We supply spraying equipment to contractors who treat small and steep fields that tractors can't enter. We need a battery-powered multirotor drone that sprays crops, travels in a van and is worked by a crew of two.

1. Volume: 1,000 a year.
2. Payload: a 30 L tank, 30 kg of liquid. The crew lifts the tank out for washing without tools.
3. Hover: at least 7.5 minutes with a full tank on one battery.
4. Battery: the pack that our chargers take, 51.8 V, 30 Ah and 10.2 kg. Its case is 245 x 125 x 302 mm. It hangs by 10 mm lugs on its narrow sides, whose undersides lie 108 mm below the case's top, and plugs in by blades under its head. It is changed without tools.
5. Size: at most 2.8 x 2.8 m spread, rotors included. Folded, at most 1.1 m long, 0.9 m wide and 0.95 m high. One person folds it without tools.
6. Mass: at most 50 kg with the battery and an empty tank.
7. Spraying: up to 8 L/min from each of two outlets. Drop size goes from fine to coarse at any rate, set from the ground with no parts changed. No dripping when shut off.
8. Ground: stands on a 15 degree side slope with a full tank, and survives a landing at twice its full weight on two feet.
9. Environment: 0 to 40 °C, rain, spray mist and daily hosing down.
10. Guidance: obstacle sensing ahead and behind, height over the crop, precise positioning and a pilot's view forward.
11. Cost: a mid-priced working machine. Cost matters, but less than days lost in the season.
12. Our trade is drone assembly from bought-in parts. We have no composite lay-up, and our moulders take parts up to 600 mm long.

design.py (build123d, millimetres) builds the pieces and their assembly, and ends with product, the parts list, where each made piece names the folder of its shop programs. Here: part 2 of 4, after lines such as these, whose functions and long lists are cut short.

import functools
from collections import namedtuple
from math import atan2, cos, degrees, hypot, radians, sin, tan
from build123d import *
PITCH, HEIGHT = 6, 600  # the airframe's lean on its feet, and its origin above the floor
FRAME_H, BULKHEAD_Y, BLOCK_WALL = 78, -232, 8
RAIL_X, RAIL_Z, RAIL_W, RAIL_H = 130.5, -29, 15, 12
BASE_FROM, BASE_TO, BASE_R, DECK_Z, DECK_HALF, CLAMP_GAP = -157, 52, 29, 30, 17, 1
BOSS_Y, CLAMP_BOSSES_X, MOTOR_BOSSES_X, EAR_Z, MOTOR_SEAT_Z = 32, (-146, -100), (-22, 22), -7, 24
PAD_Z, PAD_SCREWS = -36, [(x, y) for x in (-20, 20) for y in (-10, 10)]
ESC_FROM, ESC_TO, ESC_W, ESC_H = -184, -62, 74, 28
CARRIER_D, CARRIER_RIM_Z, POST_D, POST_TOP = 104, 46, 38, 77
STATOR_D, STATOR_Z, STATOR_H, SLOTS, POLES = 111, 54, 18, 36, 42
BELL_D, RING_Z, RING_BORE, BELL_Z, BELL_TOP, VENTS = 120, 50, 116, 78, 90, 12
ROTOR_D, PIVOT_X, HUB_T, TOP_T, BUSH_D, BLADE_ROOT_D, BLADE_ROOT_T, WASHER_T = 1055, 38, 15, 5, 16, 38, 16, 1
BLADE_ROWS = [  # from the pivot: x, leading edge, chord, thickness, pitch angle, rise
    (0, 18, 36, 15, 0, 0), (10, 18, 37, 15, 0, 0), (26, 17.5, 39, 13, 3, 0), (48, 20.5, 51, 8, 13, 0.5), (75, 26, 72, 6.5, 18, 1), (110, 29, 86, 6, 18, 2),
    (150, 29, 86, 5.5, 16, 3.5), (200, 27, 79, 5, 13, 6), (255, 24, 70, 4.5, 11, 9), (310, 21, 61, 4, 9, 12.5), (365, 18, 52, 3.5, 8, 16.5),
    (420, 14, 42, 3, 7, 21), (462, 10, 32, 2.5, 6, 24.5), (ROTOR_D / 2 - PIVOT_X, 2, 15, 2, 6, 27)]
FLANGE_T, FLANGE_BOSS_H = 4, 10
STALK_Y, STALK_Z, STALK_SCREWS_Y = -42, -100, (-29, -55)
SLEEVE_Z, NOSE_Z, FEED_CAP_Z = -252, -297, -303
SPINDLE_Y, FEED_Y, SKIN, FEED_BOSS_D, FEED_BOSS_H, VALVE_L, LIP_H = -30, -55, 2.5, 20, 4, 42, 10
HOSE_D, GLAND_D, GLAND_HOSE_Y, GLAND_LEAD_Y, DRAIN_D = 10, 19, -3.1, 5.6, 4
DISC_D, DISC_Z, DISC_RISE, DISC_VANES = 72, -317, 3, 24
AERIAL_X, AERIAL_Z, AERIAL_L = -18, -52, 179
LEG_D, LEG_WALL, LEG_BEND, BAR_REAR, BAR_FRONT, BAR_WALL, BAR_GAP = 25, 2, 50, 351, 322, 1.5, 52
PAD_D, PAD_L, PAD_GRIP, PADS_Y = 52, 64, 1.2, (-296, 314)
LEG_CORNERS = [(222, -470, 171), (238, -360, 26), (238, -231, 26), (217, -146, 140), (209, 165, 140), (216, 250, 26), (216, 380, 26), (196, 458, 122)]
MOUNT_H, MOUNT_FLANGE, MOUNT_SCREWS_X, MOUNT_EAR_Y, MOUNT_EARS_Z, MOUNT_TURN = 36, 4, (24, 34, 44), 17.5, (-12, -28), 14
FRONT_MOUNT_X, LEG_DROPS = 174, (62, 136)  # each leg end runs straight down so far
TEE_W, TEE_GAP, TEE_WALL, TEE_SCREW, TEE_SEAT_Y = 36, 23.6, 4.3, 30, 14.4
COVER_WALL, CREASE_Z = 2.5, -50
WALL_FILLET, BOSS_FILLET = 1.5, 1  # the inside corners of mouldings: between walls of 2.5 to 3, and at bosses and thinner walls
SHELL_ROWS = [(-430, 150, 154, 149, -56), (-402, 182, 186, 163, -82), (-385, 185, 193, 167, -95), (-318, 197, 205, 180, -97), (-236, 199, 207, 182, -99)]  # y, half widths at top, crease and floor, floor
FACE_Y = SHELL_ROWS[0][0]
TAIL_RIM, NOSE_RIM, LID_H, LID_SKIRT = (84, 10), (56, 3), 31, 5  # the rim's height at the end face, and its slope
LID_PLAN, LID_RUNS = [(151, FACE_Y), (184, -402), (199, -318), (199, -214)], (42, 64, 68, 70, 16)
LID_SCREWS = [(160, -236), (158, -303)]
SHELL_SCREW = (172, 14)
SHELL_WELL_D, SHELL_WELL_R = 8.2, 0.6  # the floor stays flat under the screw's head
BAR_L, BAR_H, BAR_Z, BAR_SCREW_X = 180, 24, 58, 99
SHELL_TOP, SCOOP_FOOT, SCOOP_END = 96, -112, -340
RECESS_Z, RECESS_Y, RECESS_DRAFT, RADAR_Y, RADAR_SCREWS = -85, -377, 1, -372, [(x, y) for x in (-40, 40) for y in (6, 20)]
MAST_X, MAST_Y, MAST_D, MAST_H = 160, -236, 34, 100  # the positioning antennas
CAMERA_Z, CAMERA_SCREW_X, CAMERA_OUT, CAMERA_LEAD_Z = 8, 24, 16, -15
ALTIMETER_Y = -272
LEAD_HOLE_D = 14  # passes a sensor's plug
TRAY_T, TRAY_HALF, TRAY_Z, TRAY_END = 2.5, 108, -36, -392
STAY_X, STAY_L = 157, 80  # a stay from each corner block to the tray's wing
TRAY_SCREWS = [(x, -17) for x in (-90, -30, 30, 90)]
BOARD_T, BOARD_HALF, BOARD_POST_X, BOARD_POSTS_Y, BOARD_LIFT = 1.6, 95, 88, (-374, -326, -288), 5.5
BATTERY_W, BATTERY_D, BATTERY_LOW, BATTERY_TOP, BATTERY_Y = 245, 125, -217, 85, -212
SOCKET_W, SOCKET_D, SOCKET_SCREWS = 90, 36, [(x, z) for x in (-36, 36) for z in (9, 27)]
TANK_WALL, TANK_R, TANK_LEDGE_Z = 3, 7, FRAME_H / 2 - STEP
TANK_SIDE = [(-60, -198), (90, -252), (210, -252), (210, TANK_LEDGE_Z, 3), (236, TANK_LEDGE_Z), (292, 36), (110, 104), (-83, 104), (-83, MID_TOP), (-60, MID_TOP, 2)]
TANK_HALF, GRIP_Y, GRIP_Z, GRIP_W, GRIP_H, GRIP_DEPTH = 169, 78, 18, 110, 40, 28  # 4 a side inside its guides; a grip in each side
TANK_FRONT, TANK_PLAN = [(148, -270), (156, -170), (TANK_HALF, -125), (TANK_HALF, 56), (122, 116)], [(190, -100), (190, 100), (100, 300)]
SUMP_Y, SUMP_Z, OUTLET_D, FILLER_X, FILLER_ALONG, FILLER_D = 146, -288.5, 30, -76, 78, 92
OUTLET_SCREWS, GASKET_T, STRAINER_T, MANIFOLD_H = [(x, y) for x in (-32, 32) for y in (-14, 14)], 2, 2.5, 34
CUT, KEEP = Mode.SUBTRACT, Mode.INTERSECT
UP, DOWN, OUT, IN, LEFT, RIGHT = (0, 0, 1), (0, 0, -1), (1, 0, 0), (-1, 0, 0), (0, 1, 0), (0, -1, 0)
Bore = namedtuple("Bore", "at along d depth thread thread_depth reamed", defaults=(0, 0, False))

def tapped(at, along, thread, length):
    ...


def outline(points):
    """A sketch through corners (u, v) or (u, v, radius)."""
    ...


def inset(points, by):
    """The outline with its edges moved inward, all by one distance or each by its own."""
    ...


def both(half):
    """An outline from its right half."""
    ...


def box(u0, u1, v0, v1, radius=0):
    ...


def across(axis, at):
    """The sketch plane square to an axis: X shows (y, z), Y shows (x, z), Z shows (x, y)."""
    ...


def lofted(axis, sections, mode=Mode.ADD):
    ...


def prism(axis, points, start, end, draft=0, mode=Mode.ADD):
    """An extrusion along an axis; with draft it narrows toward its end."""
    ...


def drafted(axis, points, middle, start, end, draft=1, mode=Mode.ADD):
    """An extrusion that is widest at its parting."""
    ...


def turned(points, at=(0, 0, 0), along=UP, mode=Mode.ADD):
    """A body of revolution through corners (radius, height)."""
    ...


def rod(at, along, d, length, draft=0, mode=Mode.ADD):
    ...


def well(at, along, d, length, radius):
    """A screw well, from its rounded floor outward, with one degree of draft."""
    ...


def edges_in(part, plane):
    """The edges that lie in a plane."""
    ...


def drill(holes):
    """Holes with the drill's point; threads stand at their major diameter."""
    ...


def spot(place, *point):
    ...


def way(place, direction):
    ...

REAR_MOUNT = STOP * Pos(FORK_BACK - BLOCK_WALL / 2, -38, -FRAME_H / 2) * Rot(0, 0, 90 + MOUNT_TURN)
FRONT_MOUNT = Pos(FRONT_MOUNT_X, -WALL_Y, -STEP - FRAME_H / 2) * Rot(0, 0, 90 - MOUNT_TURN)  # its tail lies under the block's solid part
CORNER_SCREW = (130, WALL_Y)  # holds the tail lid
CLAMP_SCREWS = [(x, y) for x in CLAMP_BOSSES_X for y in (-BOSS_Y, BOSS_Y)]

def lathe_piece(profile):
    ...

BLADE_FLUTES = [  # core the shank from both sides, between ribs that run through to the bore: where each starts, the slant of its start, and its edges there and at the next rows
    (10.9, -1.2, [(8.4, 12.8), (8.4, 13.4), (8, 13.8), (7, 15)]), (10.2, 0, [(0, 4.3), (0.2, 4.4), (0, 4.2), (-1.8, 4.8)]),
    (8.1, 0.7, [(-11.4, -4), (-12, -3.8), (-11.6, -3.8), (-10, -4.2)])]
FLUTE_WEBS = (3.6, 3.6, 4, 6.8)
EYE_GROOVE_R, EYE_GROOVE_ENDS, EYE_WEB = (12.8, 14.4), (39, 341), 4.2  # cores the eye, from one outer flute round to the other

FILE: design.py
def mean_line(row, share):
    """A point on a blade section's mean line, at a share of the chord from its leading edge."""
    x, lead, chord, _, angle, rise = row
    arch = min(angle / 6, 1) * 0.035 * chord
    return x, lead - share * chord * cos(radians(angle)), rise + (0.4 - share) * chord * sin(radians(angle)) + arch * (4 * share * (1 - share) - 0.8)


def blade_lines(row):
    """The mean line of a blade section, and the half thickness along it."""
    shares, fullness = (0, 0.06, 0.18, 0.35, 0.55, 0.78, 1), (0, 0.55, 0.9, 1, 0.86, 0.5, 0)
    return [mean_line(row, s) for s in shares], [0.5 + f * (row[3] / 2 - 0.5) for f in fullness], shares


def flute_section(row, edges, web, slant, end):
    (y0, z0), (y1, z1) = [mean_line(row, (row[1] - y) / row[2] / cos(radians(row[4])))[1:] for y in edges]
    corners = [(y0, z0 + end * web / 2), (y1, z1 + end * web / 2), (y1 + 0.3, z1 + end * 9), (y0 - 0.3, z0 + end * 9)]
    return Face(Wire.make_polygon([(row[0] + slant * (y - y0) - end * z * tan(radians(3)), y, z) for y, z in corners]))


def blade_section(row):
    mean, half, shares = blade_lines(row)
    top, under = ([Vector(x, y, z + side * h) for (x, y, z), h in zip(mean, half)] for side in (1, -1))
    return Wire([Edge.make_spline(top, parameters=list(shares)), Edge.make_line(top[-1], under[-1]),
                 Edge.make_spline(under[::-1], parameters=[1 - s for s in shares[::-1]]), Edge.make_line(under[0], top[0])])


@functools.cache
def make_ccw_blade():
    half, r = BLADE_ROOT_T / 2, BLADE_ROOT_D / 2
    (inner, outer), (first, last) = EYE_GROOVE_R, EYE_GROOVE_ENDS
    with BuildPart() as blade:
        loft([Face(blade_section(row)) for row in BLADE_ROWS])
        turned([(0, -half), (r - 0.1, -half), (r, -0.3), (r, 0.3), (r - 0.1, half), (0, half)])
        for end in (-1, 1):
            for start, slant, edges in BLADE_FLUTES:
                rows = [(start, *BLADE_ROWS[1][1:]), *BLADE_ROWS[2:]]
                loft([flute_section(*sizes, end) for sizes in zip(rows, edges, FLUTE_WEBS, (slant, 0, 0, 0))], ruled=True, mode=CUT)
            groove = outline([(inner - 0.1, end * half), (inner, end * EYE_WEB / 2), (outer, end * EYE_WEB / 2), (outer + 0.1, end * half)])
            revolve(Plane.XZ.rotated((0, 0, first)) * groove, Axis.Z, last - first, mode=CUT)
        rod((0, 0, -half), UP, BUSH_D + 0.2, BLADE_ROOT_T, mode=CUT)
    return blade.part


def make_cw_blade():
    with BuildPart() as blade:
        add(mirror(make_ccw_blade(), Plane.XZ, mode=Mode.PRIVATE))
    return blade.part


LENS_ROOM = [(22.6, -7), (22.4, 2), (21, 2), (19.5, 7, 3), (0, 9.5)]


def make_lamp_lens():
    with BuildPart() as lens:
        turned([(24.8, -7), (24.9, 0), (26.5, 0), (26.47, 2.5), (23.5, 3), (21.5, 9.2, 5), (0, 12), *LENS_ROOM[::-1]])
    return lens.part


def make_arm_lamp():
    with BuildPart() as lamp:
        rod((0, 0, 0), UP, 44.6, 2)
        rod((0, 0, 2), UP, 14, 3, 25)
    return lamp.part


def make_stator():
    with BuildPart() as stator:
        with BuildSketch(Plane.XY.offset(STATOR_Z)):
            Circle(41)
            Circle(36, mode=CUT)
            Circle(23)
            with PolarLocations(30, 6):
                Rectangle(16, 5)
            with PolarLocations(48, SLOTS):
                Rectangle(16, 7.6)
            Circle(STATOR_D / 2, mode=KEEP)
            Circle(POST_D / 2, mode=CUT)
        extrude(amount=STATOR_H)
        with BuildSketch(Plane.XY.offset(STATOR_Z - 4)):
            with PolarLocations(48, SLOTS):
                Rectangle(11, 6.6)
        extrude(amount=STATOR_H + 8)
    return stator.part


def make_magnet_ring():
    with BuildPart() as ring:
        turned(box(RING_BORE / 2, BELL_D / 2, RING_Z, BELL_Z))
        with BuildSketch(Plane.XY.offset(STATOR_Z - 1)):
            with PolarLocations(STATOR_D / 2 + 1.9, POLES):
                Rectangle(2.8, 7)
        extrude(amount=STATOR_H + 2)
    return ring.part


def make_speed_controller():
    with BuildPart() as case:
        prism("Z", box(ESC_FROM, ESC_TO, -27, 27, 7), DECK_Z, DECK_Z + ESC_H - 10)
        prism("Z", box(ESC_FROM, ESC_FROM + 24, -27, 27, 7), DECK_Z + 5, DECK_Z + ESC_H, 4)
        for x in CLAMP_BOSSES_X:
            prism("Z", box(x - 6, x + 6, -ESC_W / 2, ESC_W / 2, 4), DECK_Z, DECK_Z + 5)
        with BuildSketch(Plane.XY.offset(DECK_Z + 5)):
            with Locations(((ESC_FROM + ESC_TO) / 2 + 9, 0)):
                with GridLocations(1, 6, 1, 9):
                    Rectangle(90, 2.4)
        extrude(amount=ESC_H - 5)
        drill([Bore((x, y, DECK_Z + 5), DOWN, 4.5, 6) for x, y in CLAMP_SCREWS])
    return case.part


# ---------------------------------------------------------------- atomizer and antenna

def pad_flange():
    """The flange that both hanging brackets have under the motor clamp."""
    with BuildPart(mode=Mode.PRIVATE) as flange:
        prism("Z", box(-28, 28, -18, 18, 6), PAD_Z - FLANGE_T, PAD_Z, 1)
        for x, y in PAD_SCREWS:
            rod((x, y, PAD_Z - 1), DOWN, 8.4, FLANGE_BOSS_H - 1, 1)
            rod((x, y, PAD_Z), DOWN, 3.6, FLANGE_BOSS_H, 0.6, CUT)
    return flange.part


STALK_RIM = [(-18.01, PAD_Z - FLANGE_T), (-23, -62), (-66, -92)]
STALK_DRAINS = [(-7, -14), (7, -14)]  # rain leaves the bracket beside the housing


def stalk_body(wall=0):
    """The dog-leg of the atomizer's bracket, or with a wall the room in it."""
    with BuildPart(mode=Mode.PRIVATE) as body:
        prism("Z", inset(box(-14.5, 14.5, -64, 15, 9), wall), PAD_Z, STALK_Z + wall, 1)
        prism("X", inset([(-70, -20), (-70, STALK_Z), (11, STALK_Z, 16), (16, -20)], wall), -20, 20, mode=KEEP)
    return body.part


def make_atomizer_bracket():
    with BuildPart() as bracket:
        add(stalk_body())
        prism("X", [(-17.9, PAD_Z + 1), *STALK_RIM, (-66, PAD_Z + 1)], -20, 20, mode=CUT)
        add(pad_flange())
        with BuildPart(mode=Mode.PRIVATE) as room:
            add(stalk_body(3))
        add(room.part, mode=CUT)
        rod((0, STALK_Y, STALK_Z + 3), DOWN, GLAND_D + 0.3, 3, 1, CUT)
        for x, y in STALK_DRAINS:
            rod((x, y, STALK_Z + 3), DOWN, DRAIN_D + 1, 3, 1, CUT)
        for y in STALK_SCREWS_Y:
            rod((0, y, STALK_Z + 3), DOWN, 3.3, 3, mode=CUT)
    return bracket.part


SLEEVE_ROWS = [(STALK_Z, box(-13.5, 13.5, -63, -21, 10)), (-190, box(-18.5, 18.5, -69, -14, 15)), (-232, box(-25, 25, -75, -5.5, 21)), (SLEEVE_Z, box(-25.4, 25.4, -75.4, -5.1, 21.4))]


SLEEVE_LEAN = degrees(atan2(SLEEVE_ROWS[-1][1][1][0] - SLEEVE_ROWS[-2][1][1][0], SLEEVE_ROWS[-2][0] - SLEEVE_Z))
RIB_Y, RIB_X = -40, 15.5  # the ribs that take the nose's screws
NOSE_SCREWS = [Pos(side * SLEEVE_ROWS[-1][1][1][0], RIB_Y, SLEEVE_Z) * Rot(0, side * (90 - SLEEVE_LEAN), 0) * Pos(-side * LIP_H / 2, 0, 0) for side in (1, -1)]
HOUSING_HOLES = [Bore(spot(seat, 0, 0, 0), way(seat, DOWN), 3.2, SKIN + 1) for seat in NOSE_SCREWS]
RIB_HOLES = [Bore(spot(seat, 0, 0, -SKIN), way(seat, DOWN), 2.3, 8) for seat in NOSE_SCREWS]


def make_atomizer_housing(cast=False):
    with BuildPart() as housing:
        lofted("Z", SLEEVE_ROWS)
        lofted("Z", [(z - SKIN * (z == STALK_Z), inset(points, SKIN)) for z, points in SLEEVE_ROWS], CUT)
        for y in STALK_SCREWS_Y:
            rod((0, y, STALK_Z - 1), DOWN, 6.4, 9, 0.6)
            rod((0, y, STALK_Z), DOWN, 2.4, 8.5, mode=CUT)
        rod((0, STALK_Y, STALK_Z - SKIN), UP, GLAND_D, SKIN, mode=CUT)
        if not cast:
            drill(HOUSING_HOLES)
    return housing.part


def make_stalk_gland():
    with BuildPart() as gland:
        turned([(0, -SKIN), (GLAND_D / 2 - 0.3, -SKIN), (GLAND_D / 2 + 0.3, 0.6 - SKIN), (GLAND_D / 2 + 0.3, 3), (GLAND_D / 2 + 0.7, 3), (GLAND_D / 2 + 0.7, 6), (0, 6)])
        for y, d in ((GLAND_HOSE_Y, HOSE_D), (GLAND_LEAD_Y, 5)):
            rod((0, y, -SKIN), UP, d, 10, mode=CUT)
    return gland.part


SPINDLE_SCREWS, FEED_CAP_SCREWS = [(x, SPINDLE_Y) for x in (-10, 10)], [(x, RIB_Y) for x in (-18, 18)]
SPINDLE_Z, SEAL_Z, SEAL_D, SEAL_W = NOSE_Z + 3.5, FEED_CAP_Z - 3, 10, 4  # shaft seal 5 x 10 x 4
DISC_HUB_H, DISC_NUT_Z, NOSE_LEAN, SEAL_TUBE_D, SPOUT_D, SPOUT_H = 10, 3, 2.5, 13.6, 17, 6  # the disc's nut tightens on the shaft's shoulder
FEED_HOLE = tapped((0, FEED_Y, SPINDLE_Z + FEED_BOSS_H), DOWN, 10, 10)
ATOMIZER_HOLES = [FEED_HOLE, *RIB_HOLES, *[tapped((x, y, NOSE_Z), UP, 3, 7) for x, y in FEED_CAP_SCREWS], *[Bore((x, y, NOSE_Z), UP, 3.2, 4) for x, y in SPINDLE_SCREWS],
                  *[Bore((0, y, SPINDLE_Z + DRAIN_D / 2 + 0.1), along, DRAIN_D, 5) for y, along in ((-6.8, RIGHT), (-73.7, LEFT))]]


def make_atomizer_nose(cast=False):
    """Carries the motor on a floor that the liquid cools from below; two drains keep its room dry."""
    rim = SLEEVE_ROWS[-1][1]
    with BuildPart() as nose:
        prism("Z", rim, SLEEVE_Z, NOSE_Z, NOSE_LEAN)
        prism("Z", inset(rim, SKIN + 0.15), SLEEVE_Z, SLEEVE_Z + LIP_H, SLEEVE_LEAN)
        prism("Z", inset(rim, SKIN + 1.7), SLEEVE_Z + LIP_H, SPINDLE_Z, 1.3, CUT)
        for side in (-1, 1):
            lofted("Z", [(SPINDLE_Z, box(side * (RIB_X - 1.2), side * 22, RIB_Y - 3.8, RIB_Y + 3.8)), (SLEEVE_Z + LIP_H, box(side * RIB_X, side * 22, RIB_Y - 2.6, RIB_Y + 2.6))])
        with BuildPart(mode=Mode.PRIVATE) as fin:
            lofted("Z", [(SLEEVE_Z - 2, box(rim[0][2] - 3, rim[0][2] - 0.2, -2, 2)), (NOSE_Z, box(rim[0][2] - 3, rim[0][2] - 0.8, -1.1, 1.1))])
        for k, (x, y, _) in enumerate(inset(rim, rim[0][2])):
            with Locations(*[Pos(x, y) * Rot(0, 0, 90 * k + 180 + angle) for angle in (25, 65)]):
                add(fin.part)
        rod((0, FEED_Y, SPINDLE_Z), UP, FEED_BOSS_D, FEED_BOSS_H, 3)
        rod((0, FEED_Y, NOSE_Z), UP, 8.4, 8, 3, CUT)
        rod((0, SPINDLE_Y, NOSE_Z), DOWN, SEAL_TUBE_D, NOSE_Z - SEAL_Z, 2)
        rod((0, SPINDLE_Y, SEAL_Z), UP, 7, SPINDLE_Z - SEAL_Z, 2.5, CUT)
        if not cast:
            rod((0, SPINDLE_Y, SEAL_Z), UP, SEAL_D, SEAL_W, mode=CUT)
            drill(ATOMIZER_HOLES)
    return nose.part


def make_feed_cap():
    """Leads the liquid under the motor's seat, and out round the shaft onto the middle of the disc."""
    rim, floor = inset(SLEEVE_ROWS[-1][1], (SLEEVE_Z - NOSE_Z) * tan(radians(NOSE_LEAN))), FEED_CAP_Z + 2
    with BuildPart() as cap:
        prism("Z", rim, NOSE_Z, FEED_CAP_Z, NOSE_LEAN)
        prism("Z", inset(rim, SKIN), NOSE_Z, floor, NOSE_LEAN, CUT)
        for x, y in FEED_CAP_SCREWS:
            prism("Z", [(x * 0.78, y - 4, 2.5), (x * 1.25, y - 4), (x * 1.25, y + 4), (x * 0.78, y + 4, 2.5)], floor, NOSE_Z, 1)
        fillet([e for e in cap.edges() if abs(e.center().Z - (floor + NOSE_Z) / 2) < 0.1 and abs(e.center().Y - RIB_Y) < 5 and abs(e.center().X) > FEED_CAP_SCREWS[1][0] + 2], WALL_FILLET)
        fillet(edges_in(cap, across("Z", floor)), BOSS_FILLET)
        rod((0, SPINDLE_Y, FEED_CAP_Z), DOWN, SPOUT_D + 3.6, SPOUT_H, 2)
        fillet([e for e in edges_in(cap, across("Z", FEED_CAP_Z)) if e.is_closed], BOSS_FILLET)
        rod((0, SPINDLE_Y, FEED_CAP_Z - SPOUT_H), UP, SPOUT_D, SPOUT_H + 2, -1, CUT)
        for x, y in FEED_CAP_SCREWS:
            rod((x, y, NOSE_Z), DOWN, 3.5, NOSE_Z - FEED_CAP_Z, 0.6, CUT)
    return cap.part


def make_atomizer_disc():
    r = DISC_D / 2
    with BuildPart() as disc:
        turned([(0, DISC_NUT_Z), (5.4, DISC_NUT_Z), (5.5, 0), (24, 0), (r, DISC_RISE), (r, DISC_RISE + 1.5), (24, 2), (7.6, 2, 1), (7.4, 5), (4.6, 5.5), (4.4, DISC_HUB_H), (0, DISC_HUB_H)])
        with BuildPart(mode=Mode.PRIVATE) as vane:
            prism("Y", [(25, 1.5), (r - 0.5, 3.7), (r - 0.6, 5.6), (25.1, 4.6)], -0.6, 0.6)
        with PolarLocations(0, DISC_VANES):
            add(vane.part)
        with BuildSketch():
            Circle(2.53)
            with Locations((3.03, 0)):
                Rectangle(2, 6, mode=CUT)
        extrude(amount=DISC_HUB_H, mode=CUT)
    return disc.part


def make_atomizer_motor():
    with BuildPart() as motor:
        turned([(2.6, 0), (14, 0), (14, 44), (12, 46), (0, 46), (0, 30), (2.6, 30)])
        drill([Bore((x, 0, 0), UP, 3, 5) for x, _ in SPINDLE_SCREWS])
    return motor.part


def make_atomizer_shaft():
    with BuildPart() as shaft:
        turned([(0, 0), (2, 0), (2, DISC_NUT_Z), (2.5, DISC_NUT_Z), (2.5, SPINDLE_Z - DISC_Z + 29.9), (0, SPINDLE_Z - DISC_Z + 29.9)])
        prism("Z", box(2, 3, -3, 3), DISC_NUT_Z, DISC_HUB_H, mode=CUT)
    return shaft.part


def make_atomizer_seal():
    return lathe_piece([(SEAL_D / 2 + 0.1, 0), (SEAL_D / 2 + 0.1, SEAL_W), (3.6, SEAL_W), (2.35, 1), (2.9, 0.6), (4, 2.8), (4.2, 0)])


def make_drip_valve():
    """Screwed into the nose; its collet grips the hose."""
    return lathe_piece([(3.5, -7), (5, -7), (5, 0), (8, 0), (8, VALVE_L - 2), (7, VALVE_L - 2), (7, VALVE_L), (3.5, VALVE_L)])


AERIAL_HOLE = tapped((AERIAL_X, 0, AERIAL_Z), UP, 6, 12)


def make_antenna_bracket(cast=False):
    with BuildPart() as bracket:
        add(pad_flange())
        prism("Z", box(AERIAL_X - 7, 6, -7, 7, 4), PAD_Z - 1, AERIAL_Z, 1)
        prism("Z", box(AERIAL_X - 4.5, 3.5, -4, 4, 3), PAD_Z, AERIAL_Z + 10, 1, CUT)
        prism("Z", box(AERIAL_X + 6, 3, -3.6, 3.6, 2.5), AERIAL_Z + 11, AERIAL_Z + 3, 1, CUT)
        if cast:
            rod((AERIAL_X, 0, AERIAL_Z), UP, 4.6, 11, 0.6, CUT)
        else:
            drill([AERIAL_HOLE])
    return bracket.part


def make_rod_antenna():
    with BuildPart() as antenna:
        turned([(0, 9), (3, 9), (3, 0), (7, 0), (7, -3), (13.5, -4, 2), (13.5, -27, 3), (6, -28), (5.5, -100), (2.6, -AERIAL_L, 2), (0, -AERIAL_L)])
        prism("Z", [(0, -8), (52, -5, 3), (52, 5, 3), (0, 8)], -16, -11)
    return antenna.part


# ---------------------------------------------------------------- landing gear

BODY = Pos(0, 0, HEIGHT) * Rot(PITCH, 0, 0)
LEG_PATH = [spot(BODY * REAR_MOUNT, 0, 0, 0), spot(BODY * REAR_MOUNT, 0, 0, -LEG_DROPS[0]), *LEG_CORNERS,
            spot(BODY * FRONT_MOUNT, 0, 0, -LEG_DROPS[1]), spot(BODY * FRONT_MOUNT, 0, 0, 0)]


@functools.cache
def make_right_leg():
    with BuildPart() as leg:
        with BuildLine() as path:
            FilletPolyline(*LEG_PATH, radius=LEG_BEND)
        with BuildSketch(Plane(LEG_PATH[0], z_dir=way(BODY, DOWN))):
            Circle(LEG_D / 2)
            Circle(LEG_D / 2 - LEG_WALL, mode=CUT)
        sweep(path=path.wire())
    return leg.part


def make_left_leg():
    with BuildPart() as leg:
        add(mirror(make_right_leg(), Plane.YZ, mode=Mode.PRIVATE))
    return leg.part


MOUNT_HALF, MOUNT_BACK, MOUNT_TAIL, MOUNT_TAIL_HALF, MOUNT_TAIL_H, MOUNT_WELL_D, CAP_EAR_T = 23, 17, 51, 11, 16, 8, 10
MOUNT_SECTION = [(CLAMP_GAP / 2, -MOUNT_HALF, 1), (13, -MOUNT_HALF, 2), (MOUNT_BACK, -MOUNT_TAIL_HALF, 0), (MOUNT_TAIL, -MOUNT_TAIL_HALF, 5),
                 (MOUNT_TAIL, MOUNT_TAIL_HALF, 5), (MOUNT_BACK, MOUNT_TAIL_HALF, 0), (13, MOUNT_HALF, 2), (CLAMP_GAP / 2, MOUNT_HALF, 1)]
CAP_SECTION = [(-CLAMP_GAP / 2, -MOUNT_HALF, 1), (-CLAMP_GAP / 2, MOUNT_HALF, 1), (-CAP_EAR_T, MOUNT_HALF, 2), (-CAP_EAR_T, 13, 0), (-16.5, 7, 6), (-16.5, -7, 6), (-CAP_EAR_T, -13, 0), (-CAP_EAR_T, -MOUNT_HALF, 2)]
MOUNT_EARS = [(y, z) for y in (-MOUNT_EAR_Y, MOUNT_EAR_Y) for z in MOUNT_EARS_Z]
MOUNT_HOLES = [*[Bore((x, 0, 0), DOWN, 4.5, MOUNT_FLANGE + 1) for x in MOUNT_SCREWS_X], *[tapped((CLAMP_GAP / 2, y, z), OUT, 4, 16) for y, z in MOUNT_EARS]]
LEG_CAP_HOLES = [Bore((-CAP_EAR_T, y, z), OUT, 4.5, CAP_EAR_T) for y, z in MOUNT_EARS]


def make_leg_mount(sawn=False):
    with BuildPart() as mount:
        prism("Z", MOUNT_SECTION, -MOUNT_H, 0)
        rod((0, 0, 0), DOWN, LEG_D, MOUNT_H, mode=CUT)
        if not sawn:
            prism("Z", box(MOUNT_BACK + 2, 60, -20, 20), -MOUNT_TAIL_H, -MOUNT_H, mode=CUT)
            for x in MOUNT_SCREWS_X:
                rod((x, 0, -MOUNT_FLANGE), DOWN, MOUNT_WELL_D, MOUNT_H, mode=CUT)
            drill(MOUNT_HOLES)
    return mount.part


def make_leg_cap(sawn=False):
    with BuildPart() as cap:
        prism("Z", CAP_SECTION, -MOUNT_H, -MOUNT_FLANGE)
        rod((0, 0, 0), DOWN, LEG_D, MOUNT_H, mode=CUT)
        if not sawn:
            drill(LEG_CAP_HOLES)
    return cap.part


TEE_HALF = TEE_GAP / 2 + TEE_WALL
TEE_HOLES = [Bore((TEE_SCREW, TEE_SEAT_Y, 0), RIGHT, 4.5, 5), Bore((TEE_SCREW, -TEE_HALF, 0), LEFT, 5, 6)]


def make_tee_fixing(cast=False):
    """A strap that snaps over the leg, with two ears that take the crossbar's end."""
    half, r = TEE_W / 2, LEG_D / 2
    with BuildPart() as tee:
        drafted("Z", box(0, TEE_SCREW + 14, -TEE_HALF, TEE_HALF), 0, -half, half, 0.5)
        prism("Y", [(0, -half), (12, -half), (TEE_SCREW + 12, -10.5, 10), (TEE_SCREW + 12, 10.5, 10), (12, half), (0, half)], -20, 20, mode=KEEP)
        turned([(0, -half), (TEE_HALF - 0.3, -half), (TEE_HALF - 0.05, 0), (TEE_HALF - 0.3, half), (0, half)])
        drafted("Z", box(0, 60, -TEE_GAP / 2, TEE_GAP / 2), 0, -half, half, -0.5, CUT)
        drafted("Z", box(TEE_SCREW - 8, 60, TEE_SEAT_Y, 30, 1.5), 0, -half, half, -0.5, CUT)
        turned([(0, -half), (r + 0.25, -half), (r, 0), (r + 0.25, half), (0, half)], mode=CUT)
        if not cast:
            drill(TEE_HOLES)
    return tee.part


BAR_FLOOR, TEE_DRAW = BAR_GAP - 3.5, 0.6  # the screw draws the tee's ears so far together, round the leg, before they bear on the tongue
BAR_END_HOLE = Bore((TEE_SCREW, TEE_GAP / 2, 0), RIGHT, 4.5, TEE_GAP + 1)


def make_bar_end(cast=False):
    """A socket for the crossbar, with a hollow tongue between the tee's ears."""
    floor, tongue = BAR_FLOOR, box((TEE_DRAW - TEE_GAP) / 2, (TEE_GAP - TEE_DRAW) / 2, -10, 10, 3)
    with BuildPart() as end:
        turned([(0, floor), (15.7, floor), (15.2, BAR_GAP + 28), (12.9, BAR_GAP + 28), (12.65, BAR_GAP), (0, BAR_GAP)], along=OUT)
        prism("X", tongue, floor, 20, 0.5)
        prism("X", inset(tongue, 3.3), 20, floor, 0.5, CUT)
        if not cast:
            drill([BAR_END_HOLE])
    return end.part


def crossbar(length):
    return lathe_piece(box(LEG_D / 2 - BAR_WALL, LEG_D / 2, -length / 2, length / 2))


def make_rear_crossbar():
    return crossbar(BAR_REAR)


def make_front_crossbar():
    return crossbar(BAR_FRONT)


def make_foot_pad():
    half, r = PAD_L / 2, PAD_D / 2
    grooves = [p for z in (-10, 10) for p in ((r, z - 3), (r - 2, z - 1), (r - 2, z + 1), (r, z + 3))]
    with BuildPart() as pad:
        turned([((LEG_D - PAD_GRIP) / 2, -half), (18, -half, 2), (r, 9 - half, 5), *grooves, (r, half - 9, 5), (18, half, 2), ((LEG_D - PAD_GRIP) / 2, half)])
    return pad.part


# ---------------------------------------------------------------- covers

def rim_plane(rim):
    return Plane((0, FACE_Y, rim[0]), x_dir=OUT, z_dir=(0, sin(radians(rim[1])), cos(radians(rim[1]))))


ROOF = Pos(0, RECESS_Y, RECESS_Z) * Rot(-RECESS_DRAFT, 0, 0)
FLOOR = Pos(0, SHELL_ROWS[3][0], SHELL_ROWS[3][4]) * Rot(degrees(atan2(SHELL_ROWS[4][4] - SHELL_ROWS[3][4], SHELL_ROWS[4][0] - SHELL_ROWS[3][0])), 0, 0)


def shell_sections(wall):
    shifts, insets = (1, 0.5, 0.4, 0, 1), (0.4, 1, 1, 1, 1)
    sections = [(y + wall * shift, inset(both([(floor, low, 9), (crease, CREASE_Z, 12), (top, SHELL_TOP, 0)]), wall * share))
                for (y, top, crease, floor, low), shift, share in zip(SHELL_ROWS[1:], shifts[1:], insets[1:])]
    y, top, crease, floor, low = SHELL_ROWS[0]
    return [(y + wall, inset(both([(floor, low, 4), (crease, CREASE_Z + 2, 6), (top, SHELL_TOP, 0)]), wall * insets[0])), *sections]


def scoop_sections(wall):
    rows = [(FACE_Y - 4, -26, 58, 84), (RECESS_Y + 0.4 * wall, RECESS_Z, 66, 74), (SCOOP_END + wall, RECESS_Z - 0.65, 65, 73)]
    return [(y, both([(foot + wall, SCOOP_FOOT), (roof + wall, z + wall * (1.4 if y < FACE_Y else 1), 7 + wall)])) for y, z, roof, foot in rows]


def creases(part, *sections):
    """The edges along which a shell or its scoop bends at these sections."""
    return [e for y, _ in sections for e in edges_in(part, across("Y", y)) if SCOOP_FOOT + 1 < e.center().Z < TAIL_RIM[0]]


@functools.cache
def radar_scoop(wall):
    sections = scoop_sections(wall)
    with BuildPart(mode=Mode.PRIVATE) as scoop:
        lofted("Y", sections)
        fillet(creases(scoop, sections[2]), WALL_FILLET + wall)
        if wall:
            fillet(creases(scoop, sections[1]), WALL_FILLET)
    return scoop.part


@functools.cache
def shell_body(wall=0):
    """An end shell as one solid, with the scoop for its radar; with a wall, what lies so far under its skin."""
    with BuildPart(mode=Mode.PRIVATE) as body:
        lofted("Y", shell_sections(wall))
        add(radar_scoop(wall), mode=CUT)
    return body.part


@functools.cache
def shell_room():
    """The room in an end shell, rounded where its walls meet each other, the scoop and the screw wells."""
    sections = shell_sections(COVER_WALL)
    with BuildPart(mode=Mode.PRIVATE) as room:
        lofted("Y", sections)
        fillet(creases(room, sections[0], sections[2]), WALL_FILLET)
        add(radar_scoop(COVER_WALL), mode=CUT)
        scoop_rim = room.edges(Select.NEW)
        fillet(creases(room, sections[1]), WALL_FILLET)
        fillet([e for e in room.edges() if e in scoop_rim], WALL_FILLET)
        for x, z in both([SHELL_SCREW]):
            rod((x, FACE_Y, z), LEFT, 13.5, TRAY_END - FACE_Y, 1, CUT)
            fillet(room.edges(Select.NEW), BOSS_FILLET)
    return room.part


def arm_notches():
    """The room that an end shell leaves for the arms' roots and the legs."""
    with BuildPart(mode=Mode.PRIVATE) as notches:
        for side in (-1, 1):
            prism("X", [(-350, -30, 10), (-317, -46, 0), (-317, -160, 0), (-200, -160, 0), (-200, 160, 0), (-317, 160, 0), (-317, 46, 0), (-350, 30, 10)], side * 168, side * 260)
            prism("Z", [(side * 142, -317), (side * 170, -317), (side * 170, -200), (side * 135, -200)], -160, 160)
    return notches.part


def end_shell(rim):
    with BuildPart(mode=Mode.PRIVATE) as shell:
        add(shell_body())
        add(shell_room(), mode=CUT)
        split(bisect_by=rim_plane(rim), keep=Keep.BOTTOM)
        add(arm_notches(), mode=CUT)
        for x, z in both([SHELL_SCREW]):
            well((x, TRAY_END - 3, z), RIGHT, SHELL_WELL_D, TRAY_END - FACE_Y - 3, SHELL_WELL_R)
            rod((x, TRAY_END, z), RIGHT, 4.5, 4, mode=CUT)
    return shell.part


RADAR_SEAT = ROOF * Pos(0, RADAR_Y - RECESS_Y, 0)
RADAR_HOLES = [Bore(spot(RADAR_SEAT, x, y, 0), way(ROOF, UP), d, 4) for d, spots in ((4.5, RADAR_SCREWS), (LEAD_HOLE_D, [(0, 14)])) for x, y in spots]
BAR_BOARD_Y = FACE_Y + 11
BAR_WINDOW = box(-BAR_L / 2, BAR_L / 2, BAR_Z - BAR_H / 2, BAR_Z + BAR_H / 2, 5)


def make_tail_shell(cast=False):
    with BuildPart() as shell:
        add(end_shell(TAIL_RIM))
        prism("Y", BAR_WINDOW, FACE_Y + COVER_WALL, FACE_Y, -1, CUT)
        for x in (-BAR_SCREW_X, BAR_SCREW_X):
            rod((x, FACE_Y + 1, BAR_Z), LEFT, 6.4, BAR_BOARD_Y - FACE_Y - 1, 1)
            fillet(shell.edges(Select.NEW).sort_by_distance((x, FACE_Y, BAR_Z))[0], BOSS_FILLET)
            rod((x, BAR_BOARD_Y, BAR_Z), RIGHT, 2.4, 9, mode=CUT)
        if not cast:
            drill(RADAR_HOLES)
    return shell.part


ALTIMETER_SEAT = FLOOR * Pos(0, ALTIMETER_Y - SHELL_ROWS[3][0], 0)
NOSE_HOLES = [*RADAR_HOLES, *[Bore(spot(ALTIMETER_SEAT, x, 0, 0), way(FLOOR, UP), d, 4) for x, d in ((-24, 4.5), (0, LEAD_HOLE_D), (24, 4.5))]]


def make_nose_shell(cast=False):
    with BuildPart() as shell:
        add(end_shell(NOSE_RIM))
        for x in (-CAMERA_SCREW_X, CAMERA_SCREW_X):
            rod((x, FACE_Y, CAMERA_Z), LEFT, 3.4, COVER_WALL, mode=CUT)
        rod((0, FACE_Y, CAMERA_LEAD_Z), LEFT, LEAD_HOLE_D, COVER_WALL, mode=CUT)
        if not cast:
            drill(NOSE_HOLES)
    return shell.part

@functools.cache
def lid_body(rim, wall=0):
    """A lid as one solid, standing on the shell's rim; with a wall, the room under it."""
    plan = both([(x, (y - FACE_Y) / cos(radians(rim[1])), 8) for x, y in LID_PLAN])
    runs = [*LID_RUNS[1:], *LID_RUNS[3:0:-1], LID_RUNS[0]]
    skirt, rise = LID_SKIRT, LID_H - LID_SKIRT
    lean = [tan(radians(rim[1])) * ((k == 3) - (k == 7)) for k in range(8)]  # keeps the skirt upright at both ends
    levels = [(-wall, [(0.9 - k) * wall for k in lean]), (skirt - wall / 2, [0.1 + wall + k * (skirt - wall / 2) for k in lean]),
              (LID_H - wall, [run + wall * (hypot(run, rise) - run) / rise for run in runs])]
    with BuildPart(mode=Mode.PRIVATE) as body:
        loft([rim_plane(rim).offset(h) * outline([(u, v, 9 if wall else 8) for u, v, _ in inset(plan, moves)]) for h, moves in levels], ruled=True)
    return body.part


def lid_notch(half, depth):
    return [(-half, -200), (-half, depth, 6), (half, depth, 6), (half, -200)]


TAIL_NOTCH, NOSE_NOTCH = lid_notch(126, -218), lid_notch(146, -258)
HEAD_NOTCH = lid_notch(SOCKET_W / 2 + 16, BULKHEAD_Y - SOCKET_D - 5)
NOTCH_WALL_END = LID_PLAN[-1][1] - COVER_WALL / 2  # the wall runs into the lid's skirt
WELL_WALL, WELL_L, MAST_WEB_W, LAND_Y, LAND_Z = 2, 80, 16, -227, 60


def notch_wall(notch, wall):
    """The block from which a notch leaves a wall, down to the frame."""
    return prism("Z", inset(notch, [-wall, -wall, -wall, notch[0][1] - NOTCH_WALL_END]), FRAME_H / 2 + 0.5, 130, -1)


def lid_posts(wells, walls):
    """What hangs under a lid, uncut: a post round each well, and the walls of notches."""
    with BuildPart(mode=Mode.PRIVATE) as posts:
        for x, y, d, *_ in both(wells):
            with Locations(Pos(x, y, FRAME_H / 2) * Rot(0, 0, 90)):
                Cone(d / 2 + WELL_WALL, d / 2 + WELL_WALL + WELL_L * tan(radians(1)), WELL_L, align=(Align.CENTER, Align.CENTER, Align.MIN))
        for notch in walls:
            notch_wall(notch, 2.2)
    return posts.part


def lid_room(rim, posts, webs):
    """The room under a lid, rounded along its creases and at the root of every post. Webs tie the posts that stand close to the skirt."""
    plane = rim_plane(rim)
    with BuildPart(mode=Mode.PRIVATE) as room:
        add(lid_body(rim, COVER_WALL))
        fillet([e for h in (LID_SKIRT - COVER_WALL / 2, LID_H - COVER_WALL) for e in edges_in(room, plane.offset(h))], WALL_FILLET)
        for post in (posts + webs if webs else posts).solids():
            add(post, mode=CUT)
            root = room.edges(Select.NEW) - edges_in(room, plane.offset(-COVER_WALL))
            fillet([e for e in root if all(web.distance_to(e @ 0.5) > 0.01 for web in webs)], BOSS_FILLET)
    return room.part


def end_lid(rim, wells, notches, walls=(), webs=()):
    """wells: x, y, the floor's diameter, its corner radius and the hole's diameter of each pair of wells."""
    with BuildPart(mode=Mode.PRIVATE) as lid:
        add(lid_body(rim))
        add(lid_room(rim, lid_posts(wells, walls), webs), mode=CUT)
        with BuildPart(mode=Mode.PRIVATE) as feet:
            add(lid_posts(wells, walls))
            split(bisect_by=rim_plane(rim), keep=Keep.BOTTOM)
        add(feet.part)
        for x, y, d, radius, hole in both(wells):
            well((x, y, FRAME_H / 2 + COVER_WALL), UP, d, WELL_L, radius)
            if hole:
                rod((x, y, FRAME_H / 2), UP, hole, 3, mode=CUT)
        for notch in notches:
            prism("Z", notch, 30, 130, -1, CUT)
    return lid.part


MAST_LEAD_Y, MAST_SCREWS = -11, [(-9, -8), (9, -8)]
NOSE_WELLS = [(x, y, 11, BOSS_FILLET, 5.5) for x, y in LID_SCREWS]
TAIL_WELLS = [(MAST_X, MAST_Y, MAST_D + 1, BOSS_FILLET, 0), (*CORNER_SCREW, 8.5, 0.75, 4.5), NOSE_WELLS[1]]


def notch_relief(mode=Mode.ADD):
    """Where the battery's notch cuts the tail lid's steep face, that face ends on a land."""
    return prism("Z", lid_notch(TAIL_NOTCH[-1][0], LAND_Y), FRAME_H / 2, LAND_Z, 3, mode)


def make_tail_lid():
    with BuildPart() as lid:
        with BuildPart(mode=Mode.PRIVATE) as webs:
            for x in (-MAST_X, MAST_X):
                prism("Z", box(x - MAST_WEB_W / 2, x + MAST_WEB_W / 2, MAST_Y, LID_PLAN[-1][1] + 4), FRAME_H / 2, FRAME_H / 2 + WELL_L, -1)
        add(end_lid(TAIL_RIM, TAIL_WELLS, (TAIL_NOTCH, HEAD_NOTCH), webs=webs.solids()))
        notch_relief(CUT)
        for side in (-1, 1):
            x, y = side * MAST_X, MAST_Y + MAST_LEAD_Y
            prism("Z", box(x - 4.5, x + 4.5, y - 4, y + 8.5, 1.5), FRAME_H / 2, FRAME_H / 2 + 3, mode=CUT)
            for u, v in MAST_SCREWS:
                rod((x + u, MAST_Y + v, FRAME_H / 2), UP, 3.4, 3, mode=CUT)
    return lid.part


def make_nose_lid():
    with BuildPart() as lid:
        add(end_lid(NOSE_RIM, NOSE_WELLS, (NOSE_NOTCH,), walls=(NOSE_NOTCH,)))
    return lid.part


def make_light_bar_lens():
    seat = FACE_Y + COVER_WALL
    with BuildPart() as lens:
        prism("Y", inset(BAR_WINDOW, 0.25), seat, FACE_Y - 1, 1)
        prism("Y", inset(BAR_WINDOW, -2), seat, BAR_BOARD_Y - 0.5, 1)
        prism("Y", inset(BAR_WINDOW, 0.2), BAR_BOARD_Y, seat + 2, 1, CUT)
        prism("Y", inset(BAR_WINDOW, 2.2), seat + 2, FACE_Y + 1, 1, CUT)
    return lens.part


CAMERA_HOLE = Bore((-14.5, -CAMERA_OUT, 0), OUT, 4.3, 30)


def make_camera_bracket(cast=False):
    with BuildPart() as bracket:
        prism("Y", both([(24, -13, 3), (33, 9, 6)]), 0, -3, 1)
        for side in (-1, 1):
            with BuildPart(mode=Mode.PRIVATE) as ear:
                prism("Y", box(side * 10.3, side * 14.7, -8, 8), -2, -CAMERA_OUT - 7, 0.5)
                prism("X", [(0, -7.5), (0, 7.5), (-CAMERA_OUT - 6.5, 6.5, 6), (-CAMERA_OUT - 6.5, -6.5, 6)], -20, 20, mode=KEEP)
            add(ear.part)
            rod((side * CAMERA_SCREW_X, 0, 0), RIGHT, 3.4, 3, mode=CUT)
        if not cast:
            drill([CAMERA_HOLE])
    return bracket.part


def make_camera():
    with BuildPart() as camera:
        prism("X", box(-CAMERA_OUT - 14, 7 - CAMERA_OUT, -6, 6, 4), -10.4, 10.4)
        prism("Y", box(-40, 40, -17, 15, 9), -CAMERA_OUT - 10, -CAMERA_OUT - 36)
        for x, d in ((-26, 15), (0, 20), (26, 15)):
            rod((x, -CAMERA_OUT - 36, -1), RIGHT, d, 3, 10)
        drill([CAMERA_HOLE])
    return camera.part


def make_radar():
    with BuildPart() as radar:
        drafted("Y", both([(52, -60, 7), (67, -27, 10), (60, 0, 5)]), 0, -22, 26, 0.01)
        prism("Y", inset(both([(52, -60, 7), (67, -27, 10), (60, 0, 5)]), 0.5), -21, -27, 35)
        drill([Bore((x, y, 0), DOWN, 4, 8) for x, y in RADAR_SCREWS])
    return radar.part


def make_altimeter():
    with BuildPart() as altimeter:
        prism("Z", box(-34, 34, -24, 24, 8), 0, -16, 6)
        drill([Bore((x, 0, 0), DOWN, 4, 8) for x in (-24, 24)])
    return altimeter.part


def make_positioning_antenna():
    with BuildPart() as post:
        turned([(0, 0), (MAST_D / 2, 0, BOSS_FILLET), (MAST_D / 2 - 0.5, MAST_H, 3), (0, MAST_H)])
        drill([Bore((x, y, 0), UP, 3, 7) for x, y in MAST_SCREWS])
    return post.part


TRAY_FRONT_TOP, NUT_HOLE_D, POST_HOLE_D, STAY_HOLE_D = -7, 5.4, 4.2, 6  # holes for self-clinching M4 nuts, M3 standoffs and the stays' screws
TRAY_WINGS, TRAY_VENT = [(TRAY_HALF, -18), (165, -9, 5), (179, 3, 5), (179, 25, 5)], box(-80, 80, -18, 10, 8)
TRAY_WINDOWS = [box(x - 30, x + 30, -362, -338, 8) for x in (-40, 40)]
MIDDLE_POST = (0, (BOARD_POSTS_Y[0] + BOARD_POSTS_Y[1]) / 2)
BOARD_POSTS = [*[(x, y) for x in (-BOARD_POST_X, BOARD_POST_X) for y in BOARD_POSTS_Y], MIDDLE_POST]


def make_equipment_tray():
    t, low, top = TRAY_T, TRAY_Z - TRAY_T, TRAY_WINGS[-1][1]
    with BuildPart() as tray:
        prism("X", [(BULKHEAD_Y, TRAY_FRONT_TOP), (BULKHEAD_Y, low, 2 * t), (TRAY_END, low, 2 * t), (TRAY_END, top), (TRAY_END + t, top),
                    (TRAY_END + t, TRAY_Z, t), (BULKHEAD_Y - t, TRAY_Z, t), (BULKHEAD_Y - t, TRAY_FRONT_TOP)], -TRAY_HALF, TRAY_HALF)
        prism("Y", both(TRAY_WINGS), TRAY_END, TRAY_END + t)
        prism("Y", TRAY_VENT, TRAY_END, TRAY_END + t, mode=CUT)
        for window in TRAY_WINDOWS:
            prism("Z", window, low, TRAY_Z, mode=CUT)
        for x, y in BOARD_POSTS:
            rod((x, y, low), UP, POST_HOLE_D, t, mode=CUT)
        for x, z in TRAY_SCREWS:
            rod((x, BULKHEAD_Y, z), RIGHT, NUT_HOLE_D, t, mode=CUT)
        for x, z in both([SHELL_SCREW]):
            rod((x, TRAY_END, z), LEFT, NUT_HOLE_D, t, mode=CUT)
        for x in (-STAY_X, STAY_X):
            rod((x, TRAY_END, 0), LEFT, STAY_HOLE_D, t, mode=CUT)
    return tray.part


def make_tray_stay():
    with BuildPart() as stay:
        with BuildSketch():
            RegularPolygon(4, 6, major_radius=False)
        extrude(amount=STAY_L)
        rod((0, 0, 0), DOWN, 5, 8)
        drill([Bore((0, 0, STAY_L), DOWN, 5, 10)])
    return stay.part


def board_plan(first, last, *more):
    """A board's outline and screw holes, between two rows of posts on the tray."""
    return box(-BOARD_HALF, BOARD_HALF, first - 7, last + 7, 3), [*[(x, y) for x in (-BOARD_POST_X, BOARD_POST_X) for y in (first, last)], *more]


POWER_BOARD, SIGNAL_BOARD = board_plan(BOARD_POSTS_Y[0], BOARD_POSTS_Y[2]), board_plan(*BOARD_POSTS_Y[:2], MIDDLE_POST)
LAMP_BOARD = box(-BAR_SCREW_X - 6, BAR_SCREW_X + 6, -15, 15, 3), [(-BAR_SCREW_X, 0), (BAR_SCREW_X, 0)]


def bare_board(plan):
    with BuildPart() as board:
        prism("Z", plan[0], 0, BOARD_T)
        for x, y in plan[1]:
            rod((x, y, 0), UP, 3.2, BOARD_T, mode=CUT)
    return board.part


POWER_PORTS = {"atomizer 4": (70, -356), "atomizer 3": (-66, -356), "tank": (-42, -356), "light bar": (44, -373),
               "signal 4": (68, -290), "signal 3": (-68, -290), "post 4": (44, -290), "post 3": (-44, -290), "radar": (68, -373), "trunk": (44, -356)}
PLUGS = {1: (-66, -334), 2: (66, -334), 3: (-66, -308), 4: (66, -308)}  # the motor leads' sockets on the power board, plus toward the right
PLUG_PITCH, PLUG_PIN_D, PLUG_D, PLUG_H = 14, 6.2, 11, 30  # each lead has a slim plug of its own, which passes the bushes
POLE_X, POLE_Y, POLE_Z, TERMINALS_Y, TERMINAL_H = 18, BULKHEAD_Y - SOCKET_D - 5, 16, (-298, -314), 13  # the socket's poles, and two terminals for each
BUS_W, BUS_T, BUS_Z = 20, 3, TRAY_Z + BOARD_LIFT + BOARD_T + TERMINAL_H
TUB_WALL, TUB_H, RESIN_H = 1.5, 15, 14
PLUG_PLAN, TERMINAL_PLAN = [(-14, -7, 1), (14, -7, 4), (14, 7, 4), (-14, 7, 1)], box(-7, 7, -7, 7, 1)
TERMINALS, TERMINAL_PITCH, TERMINAL_PIN_D = [(x, y) for x in (POLE_X, -POLE_X) for y in TERMINALS_Y], 2.54, 1.5


def make_power_board():
    with BuildPart() as board:
        add(bare_board(POWER_BOARD))
        with BuildSketch():
            with Locations(*PLUGS.values()):
                with GridLocations(PLUG_PITCH, 1, 2, 1):
                    Circle(PLUG_PIN_D / 2)
            with Locations(*TERMINALS):
                with GridLocations(TERMINAL_PITCH, TERMINAL_PITCH, 5, 5):
                    Circle(TERMINAL_PIN_D / 2)
        extrude(amount=BOARD_T, mode=CUT)
    return board.part


def make_signal_board():
    return bare_board(SIGNAL_BOARD)


def make_light_bar_board():
    return bare_board(LAMP_BOARD)


def make_board_terminal():
    with BuildPart() as terminal:
        prism("Z", TERMINAL_PLAN, 0, TERMINAL_H)
        rod((0, 0, TERMINAL_H), DOWN, 8, 11, mode=CUT)
    return terminal.part


def make_bus_bar():
    """From a pole of the battery's socket down to two terminals of the power board."""
    t, end, top = BUS_T, TERMINALS_Y[-1] - BUS_W / 2, POLE_Z + BUS_W / 2
    with BuildPart() as bar:
        prism("X", [(POLE_Y, top), (POLE_Y, BUS_Z, 2 * t), (end, BUS_Z), (end, BUS_Z + t), (POLE_Y - t, BUS_Z + t, t), (POLE_Y - t, top)], -BUS_W / 2, BUS_W / 2)
        rod((0, POLE_Y, POLE_Z), RIGHT, 9, t, mode=CUT)
        for y in TERMINALS_Y:
            rod((0, y, BUS_Z), UP, 9, t, mode=CUT)
    return bar.part


def tub_room(plan, top):
    """The room round a board in its tub, less the bosses that it lies on."""
    with BuildPart(mode=Mode.PRIVATE) as room:
        prism("Z", inset(plan[0], -1.5), TUB_WALL, top, -1)
        for x, y in plan[1]:
            rod((x, y, 0), UP, 8.4, BOARD_LIFT, 1, CUT)
        fillet(edges_in(room, across("Z", TUB_WALL)), BOSS_FILLET)
    return room.part


def board_tub(plan):
    with BuildPart() as tub:
        prism("Z", inset(plan[0], -1.5 - TUB_WALL), 0, TUB_H, -1)
        fillet(edges_in(tub, Plane.XY), BOSS_FILLET + TUB_WALL)
        add(tub_room(plan, TUB_H), mode=CUT)
        for x, y in plan[1]:
            rod((x, y, 0), UP, 4.8, BOARD_LIFT, 1, CUT)
    return tub.part


def make_power_tub():
    return board_tub(POWER_BOARD)


def make_signal_tub():
    return board_tub(SIGNAL_BOARD)


def make_potting(plan, *standing):
    """The resin round a board: only sealed sockets and cases stand out of it, and a well is left over each screw."""
    with BuildPart() as resin:
        add(tub_room(plan, RESIN_H))
        prism("Z", plan[0], BOARD_LIFT, BOARD_LIFT + BOARD_T, mode=CUT)
        for x, y in plan[1]:
            rod((x, y, BOARD_LIFT), UP, 7, RESIN_H, mode=CUT)
        for corners, spots in standing:
            for x, y in spots:
                prism("Z", [(x + u, y + v, r) for u, v, r in corners], BOARD_LIFT, RESIN_H, mode=CUT)
    return resin.part


def make_module(width, depth, height):
    """A cased radio or controller with cooling ribs."""
    with BuildPart() as module:
        prism("Z", box(-width / 2, width / 2, -depth / 2, depth / 2, 4), 0, height)
        with BuildSketch(Plane.XY.offset(height)):
            with GridLocations(6, 1, int(width / 6) - 2, 1):
                Rectangle(3, depth - 12)
        extrude(amount=-2, mode=CUT)
    return module.part


def make_damping_pad():
    with BuildPart() as pad:
        prism("Z", box(-25, 25, -18, 18, 3), 0, 3)
    return pad.part


# ---------------------------------------------------------------- battery and spray system

SOCKET_BLADES = [(x, BULKHEAD_Y - y) for x in (-POLE_X, POLE_X) for y in (12, 24)]  # two for each pole


def make_battery():
    half, front = BATTERY_W / 2, BATTERY_Y + BATTERY_D
    with BuildPart() as battery:
        prism("Z", box(-half, half, BATTERY_Y, front, 9), BATTERY_LOW, BATTERY_TOP)
        fillet(battery.edges().group_by(Axis.Z)[0] + battery.edges().group_by(Axis.Z)[-1], 4)
        for z in range(BATTERY_LOW + 18, -80, 18):
            prism("X", box(BATTERY_Y, BATTERY_Y + 1.5, z, z + 5), 14 - half, half - 14, mode=CUT)
        for y in (BATTERY_Y + 14, front - 40):
            prism("Z", box(-half - 10, half + 10, y, y + 26, 3), RAIL_Z + RAIL_H / 2, RAIL_Z + RAIL_H / 2 + 8)
        for side in (-1, 1):  # a sprung latch catches under each rail
            prism("X", box(BATTERY_Y + 42, front - 42, RAIL_Z - 18, RAIL_Z + 50), side * half, side * (half - 7), mode=CUT)
            prism("Y", [(side * x, RAIL_Z + z) for x, z in ((half, 51), (half - 2, 51), (half - 2, -16), (half, -16), (half + 2.5, -RAIL_H / 2 - 2), (half + 2.5, -RAIL_H / 2 - 0.3), (half, -RAIL_H / 2 - 0.3))],
                  BATTERY_Y + 44, front - 44)
        prism("Z", box(-SOCKET_W / 2 - 12, SOCKET_W / 2 + 12, BULKHEAD_Y - SOCKET_D, BATTERY_Y + 20, 6), FRAME_H / 2 + 1, BATTERY_TOP - 8)
        for x, y in SOCKET_BLADES:
            prism("Z", box(x - 10, x + 10, y - 1.5, y + 1.5), FRAME_H / 2 + 1, 16)
        prism("Y", both([(62, BATTERY_TOP), (54, BATTERY_TOP + 26, 10)]), BATTERY_Y + 52, front - 52)
        prism("Y", both([(50, BATTERY_TOP), (45, BATTERY_TOP + 18, 5)]), BATTERY_Y + 52, front - 52, mode=CUT)
        rod((85, BATTERY_Y + 40, BATTERY_TOP), UP, 16, 2)
    return battery.part


def make_battery_socket():
    with BuildPart() as socket:
        prism("Z", box(-SOCKET_W / 2, SOCKET_W / 2, BULKHEAD_Y - SOCKET_D, BULKHEAD_Y, 3), 0, FRAME_H / 2)
        for x, y in SOCKET_BLADES:
            prism("Z", box(x - 10.5, x + 10.5, y - 1.5, y + 1.5), FRAME_H / 2, 14, mode=CUT)
        for x in (-POLE_X, POLE_X):
            rod((x, POLE_Y, POLE_Z), LEFT, BUS_W - 1, 5)
            rod((x, POLE_Y, POLE_Z), LEFT, 8, 11, mode=CUT)
        drill([Bore((x, BULKHEAD_Y, z), RIGHT, 4, 9) for x, z in SOCKET_SCREWS])
    return socket.part


FACET = Vector(0, *TANK_SIDE[5]) - Vector(0, *TANK_SIDE[6])
FILLER_SLOPE = degrees(atan2(FACET.Z, FACET.Y))
FILLER = Pos(FILLER_X, *TANK_SIDE[6]) * Rot(FILLER_SLOPE, 0, 0) * Pos(0, FILLER_ALONG, 0)
FILLER_SCREWS = [(53 * cos(radians(a)), 53 * sin(radians(a))) for a in range(0, 360, 60)]
GASKET_SHEET, FILLER_RING_D, FILLER_STOP_D, OUTLET_STOP_D = 3, 120, 7, 9  # gaskets of closed-cell EPDM foam, squeezed by a third down to collars round the screws
RIVET_HEAD_T, RIVET_L, RIVET_THREAD = 0.8, 15, (-4.5, -13.5)  # closed rivet nuts, set from outside, take every screw of the tank
SUMP_HOLES = [Bore((x, SUMP_Y + y, SUMP_Z), UP, d, 5) for d, spots in ((OUTLET_D, [(0, 0)]), (6, OUTLET_SCREWS)) for x, y in spots]
FILLER_HOLES = [Bore(spot(FILLER, x, y, 0), way(FILLER, DOWN), d, 5) for d, spots in ((FILLER_D, [(0, 0)]), (5, FILLER_SCREWS)) for x, y in spots]


@functools.cache
def tank_body(wall=0):
    """The tank as one solid; with a wall, the room in it."""
    with BuildPart(mode=Mode.PRIVATE) as body:
        prism("X", inset(TANK_SIDE, wall), -200, 200)
        prism("Y", inset(both(TANK_FRONT), wall), -110, 310, mode=KEEP)
        prism("Z", inset(both(TANK_PLAN), wall), -280, 130, mode=KEEP)
        prism("Z", inset(box(-57, 57, SUMP_Y - 33, SUMP_Y + 33), wall), SUMP_Z + wall, TANK_SIDE[1][1] + 5, -10)
        floor = TANK_SIDE[1][1] + wall

        def sump_rim():
            return [e for e in body.edges() if abs(e.center().Z - floor) < 0.01 and abs(e.center().X) < 70 and abs(e.center().Y - SUMP_Y) < 45]

        def in_ledge(e):
            return abs(e.center().X) < 1 and any(hypot(e.center().Y - y, e.center().Z - z) < 9 for y, z, _ in (TANK_SIDE[3], TANK_SIDE[9]))

        rim = sump_rim()
        fillet([e for e in body.edges() if e not in rim and not in_ledge(e)], TANK_R - wall)
        fillet(sump_rim(), 5 + wall)
        for side in (-1, 1):
            grip = inset(box(GRIP_Y - GRIP_W / 2, GRIP_Y + GRIP_W / 2, GRIP_Z - GRIP_H / 2, GRIP_Z + GRIP_H / 2, 12), -wall)
            prism("X", grip, side * TANK_HALF, side * (TANK_HALF - GRIP_DEPTH - wall), 3, CUT)
            for depth, radius in ((GRIP_DEPTH, 4 + wall), (0, 5 - wall)):
                level = [e for e in body.edges() if abs(side * e.center().X - (TANK_HALF - depth - wall)) < 0.01]
                fillet([e for e in level if abs(e.center().Y - GRIP_Y) < GRIP_W / 2 + 4 and abs(e.center().Z - GRIP_Z) < GRIP_H / 2 + 4], radius)
    return body.part


def make_tank():
    with BuildPart() as tank:
        add(tank_body())
        add(tank_body(TANK_WALL), mode=CUT)
        drill(SUMP_HOLES + FILLER_HOLES)
    return tank.part


def make_rivet_nut(d, head_d, is_set=True):
    """As set: its head lies on the tank, and its bulge behind the wall. Those of the side beams are drawn before setting, without the bulge."""
    r = d / 2 + 1
    bulge = [(r, -TANK_WALL - 1.2), (r + 1.2, -TANK_WALL - 1), (r + 1.2, -TANK_WALL), (r, -TANK_WALL)] if is_set else []
    return lathe_piece([(0, -RIVET_L), (r, -RIVET_L), *bulge, (r, 0), (head_d / 2, 0), (head_d / 2, RIVET_HEAD_T),
                        (r - 0.6, RIVET_HEAD_T), (r - 0.6, RIVET_THREAD[0]), (d / 2, RIVET_THREAD[0]), (d / 2, RIVET_THREAD[1]), (0, RIVET_THREAD[1])])


def make_filler_ring():
    with BuildPart() as ring:
        turned([(42, -6), (FILLER_D / 2 - 0.3, -6), (FILLER_D / 2 - 0.3, 0), (FILLER_RING_D / 2, 0), (FILLER_RING_D / 2, 3), (46, 3), (46, 26), (42, 26)])
        for x, y in FILLER_SCREWS:
            rod((x, y, 0), DOWN, FILLER_STOP_D, GASKET_T - RIVET_HEAD_T)
        drill([Bore((x, y, 3), DOWN, 3.4, 6) for x, y in FILLER_SCREWS])
    return ring.part


def make_filler_gasket():
    with BuildPart() as gasket:
        with BuildSketch():
            Circle(FILLER_RING_D / 2)
            Circle(FILLER_D / 2, mode=CUT)
            with Locations(*FILLER_SCREWS):
                Circle(FILLER_STOP_D / 2, mode=CUT)
        extrude(amount=GASKET_SHEET)
    return gasket.part


def make_tank_cap():
    with BuildPart() as cap:
        turned([(46, 8), (59, 8), (60, 10), (60, 30, 3), (12, 31), (11, 37, 2), (0, 37), (0, 26), (46, 26)])
        with BuildSketch(Plane.XY.offset(8)):
            with PolarLocations(63, 16):
                Circle(6)
        extrude(amount=25, mode=CUT)
    return cap.part


OUTLET_PLAN = box(-41, 41, -23, 23, 8)
STRAINER_H, CARTRIDGE_D = 10, 22


def make_outlet_gasket():
    with BuildPart() as gasket:
        prism("Z", OUTLET_PLAN, 0, GASKET_SHEET)
        rod((0, 0, 0), UP, OUTLET_D, GASKET_SHEET, mode=CUT)
        for x, y in OUTLET_SCREWS:
            rod((x, y, 0), UP, OUTLET_STOP_D, GASKET_SHEET, mode=CUT)
    return gasket.part
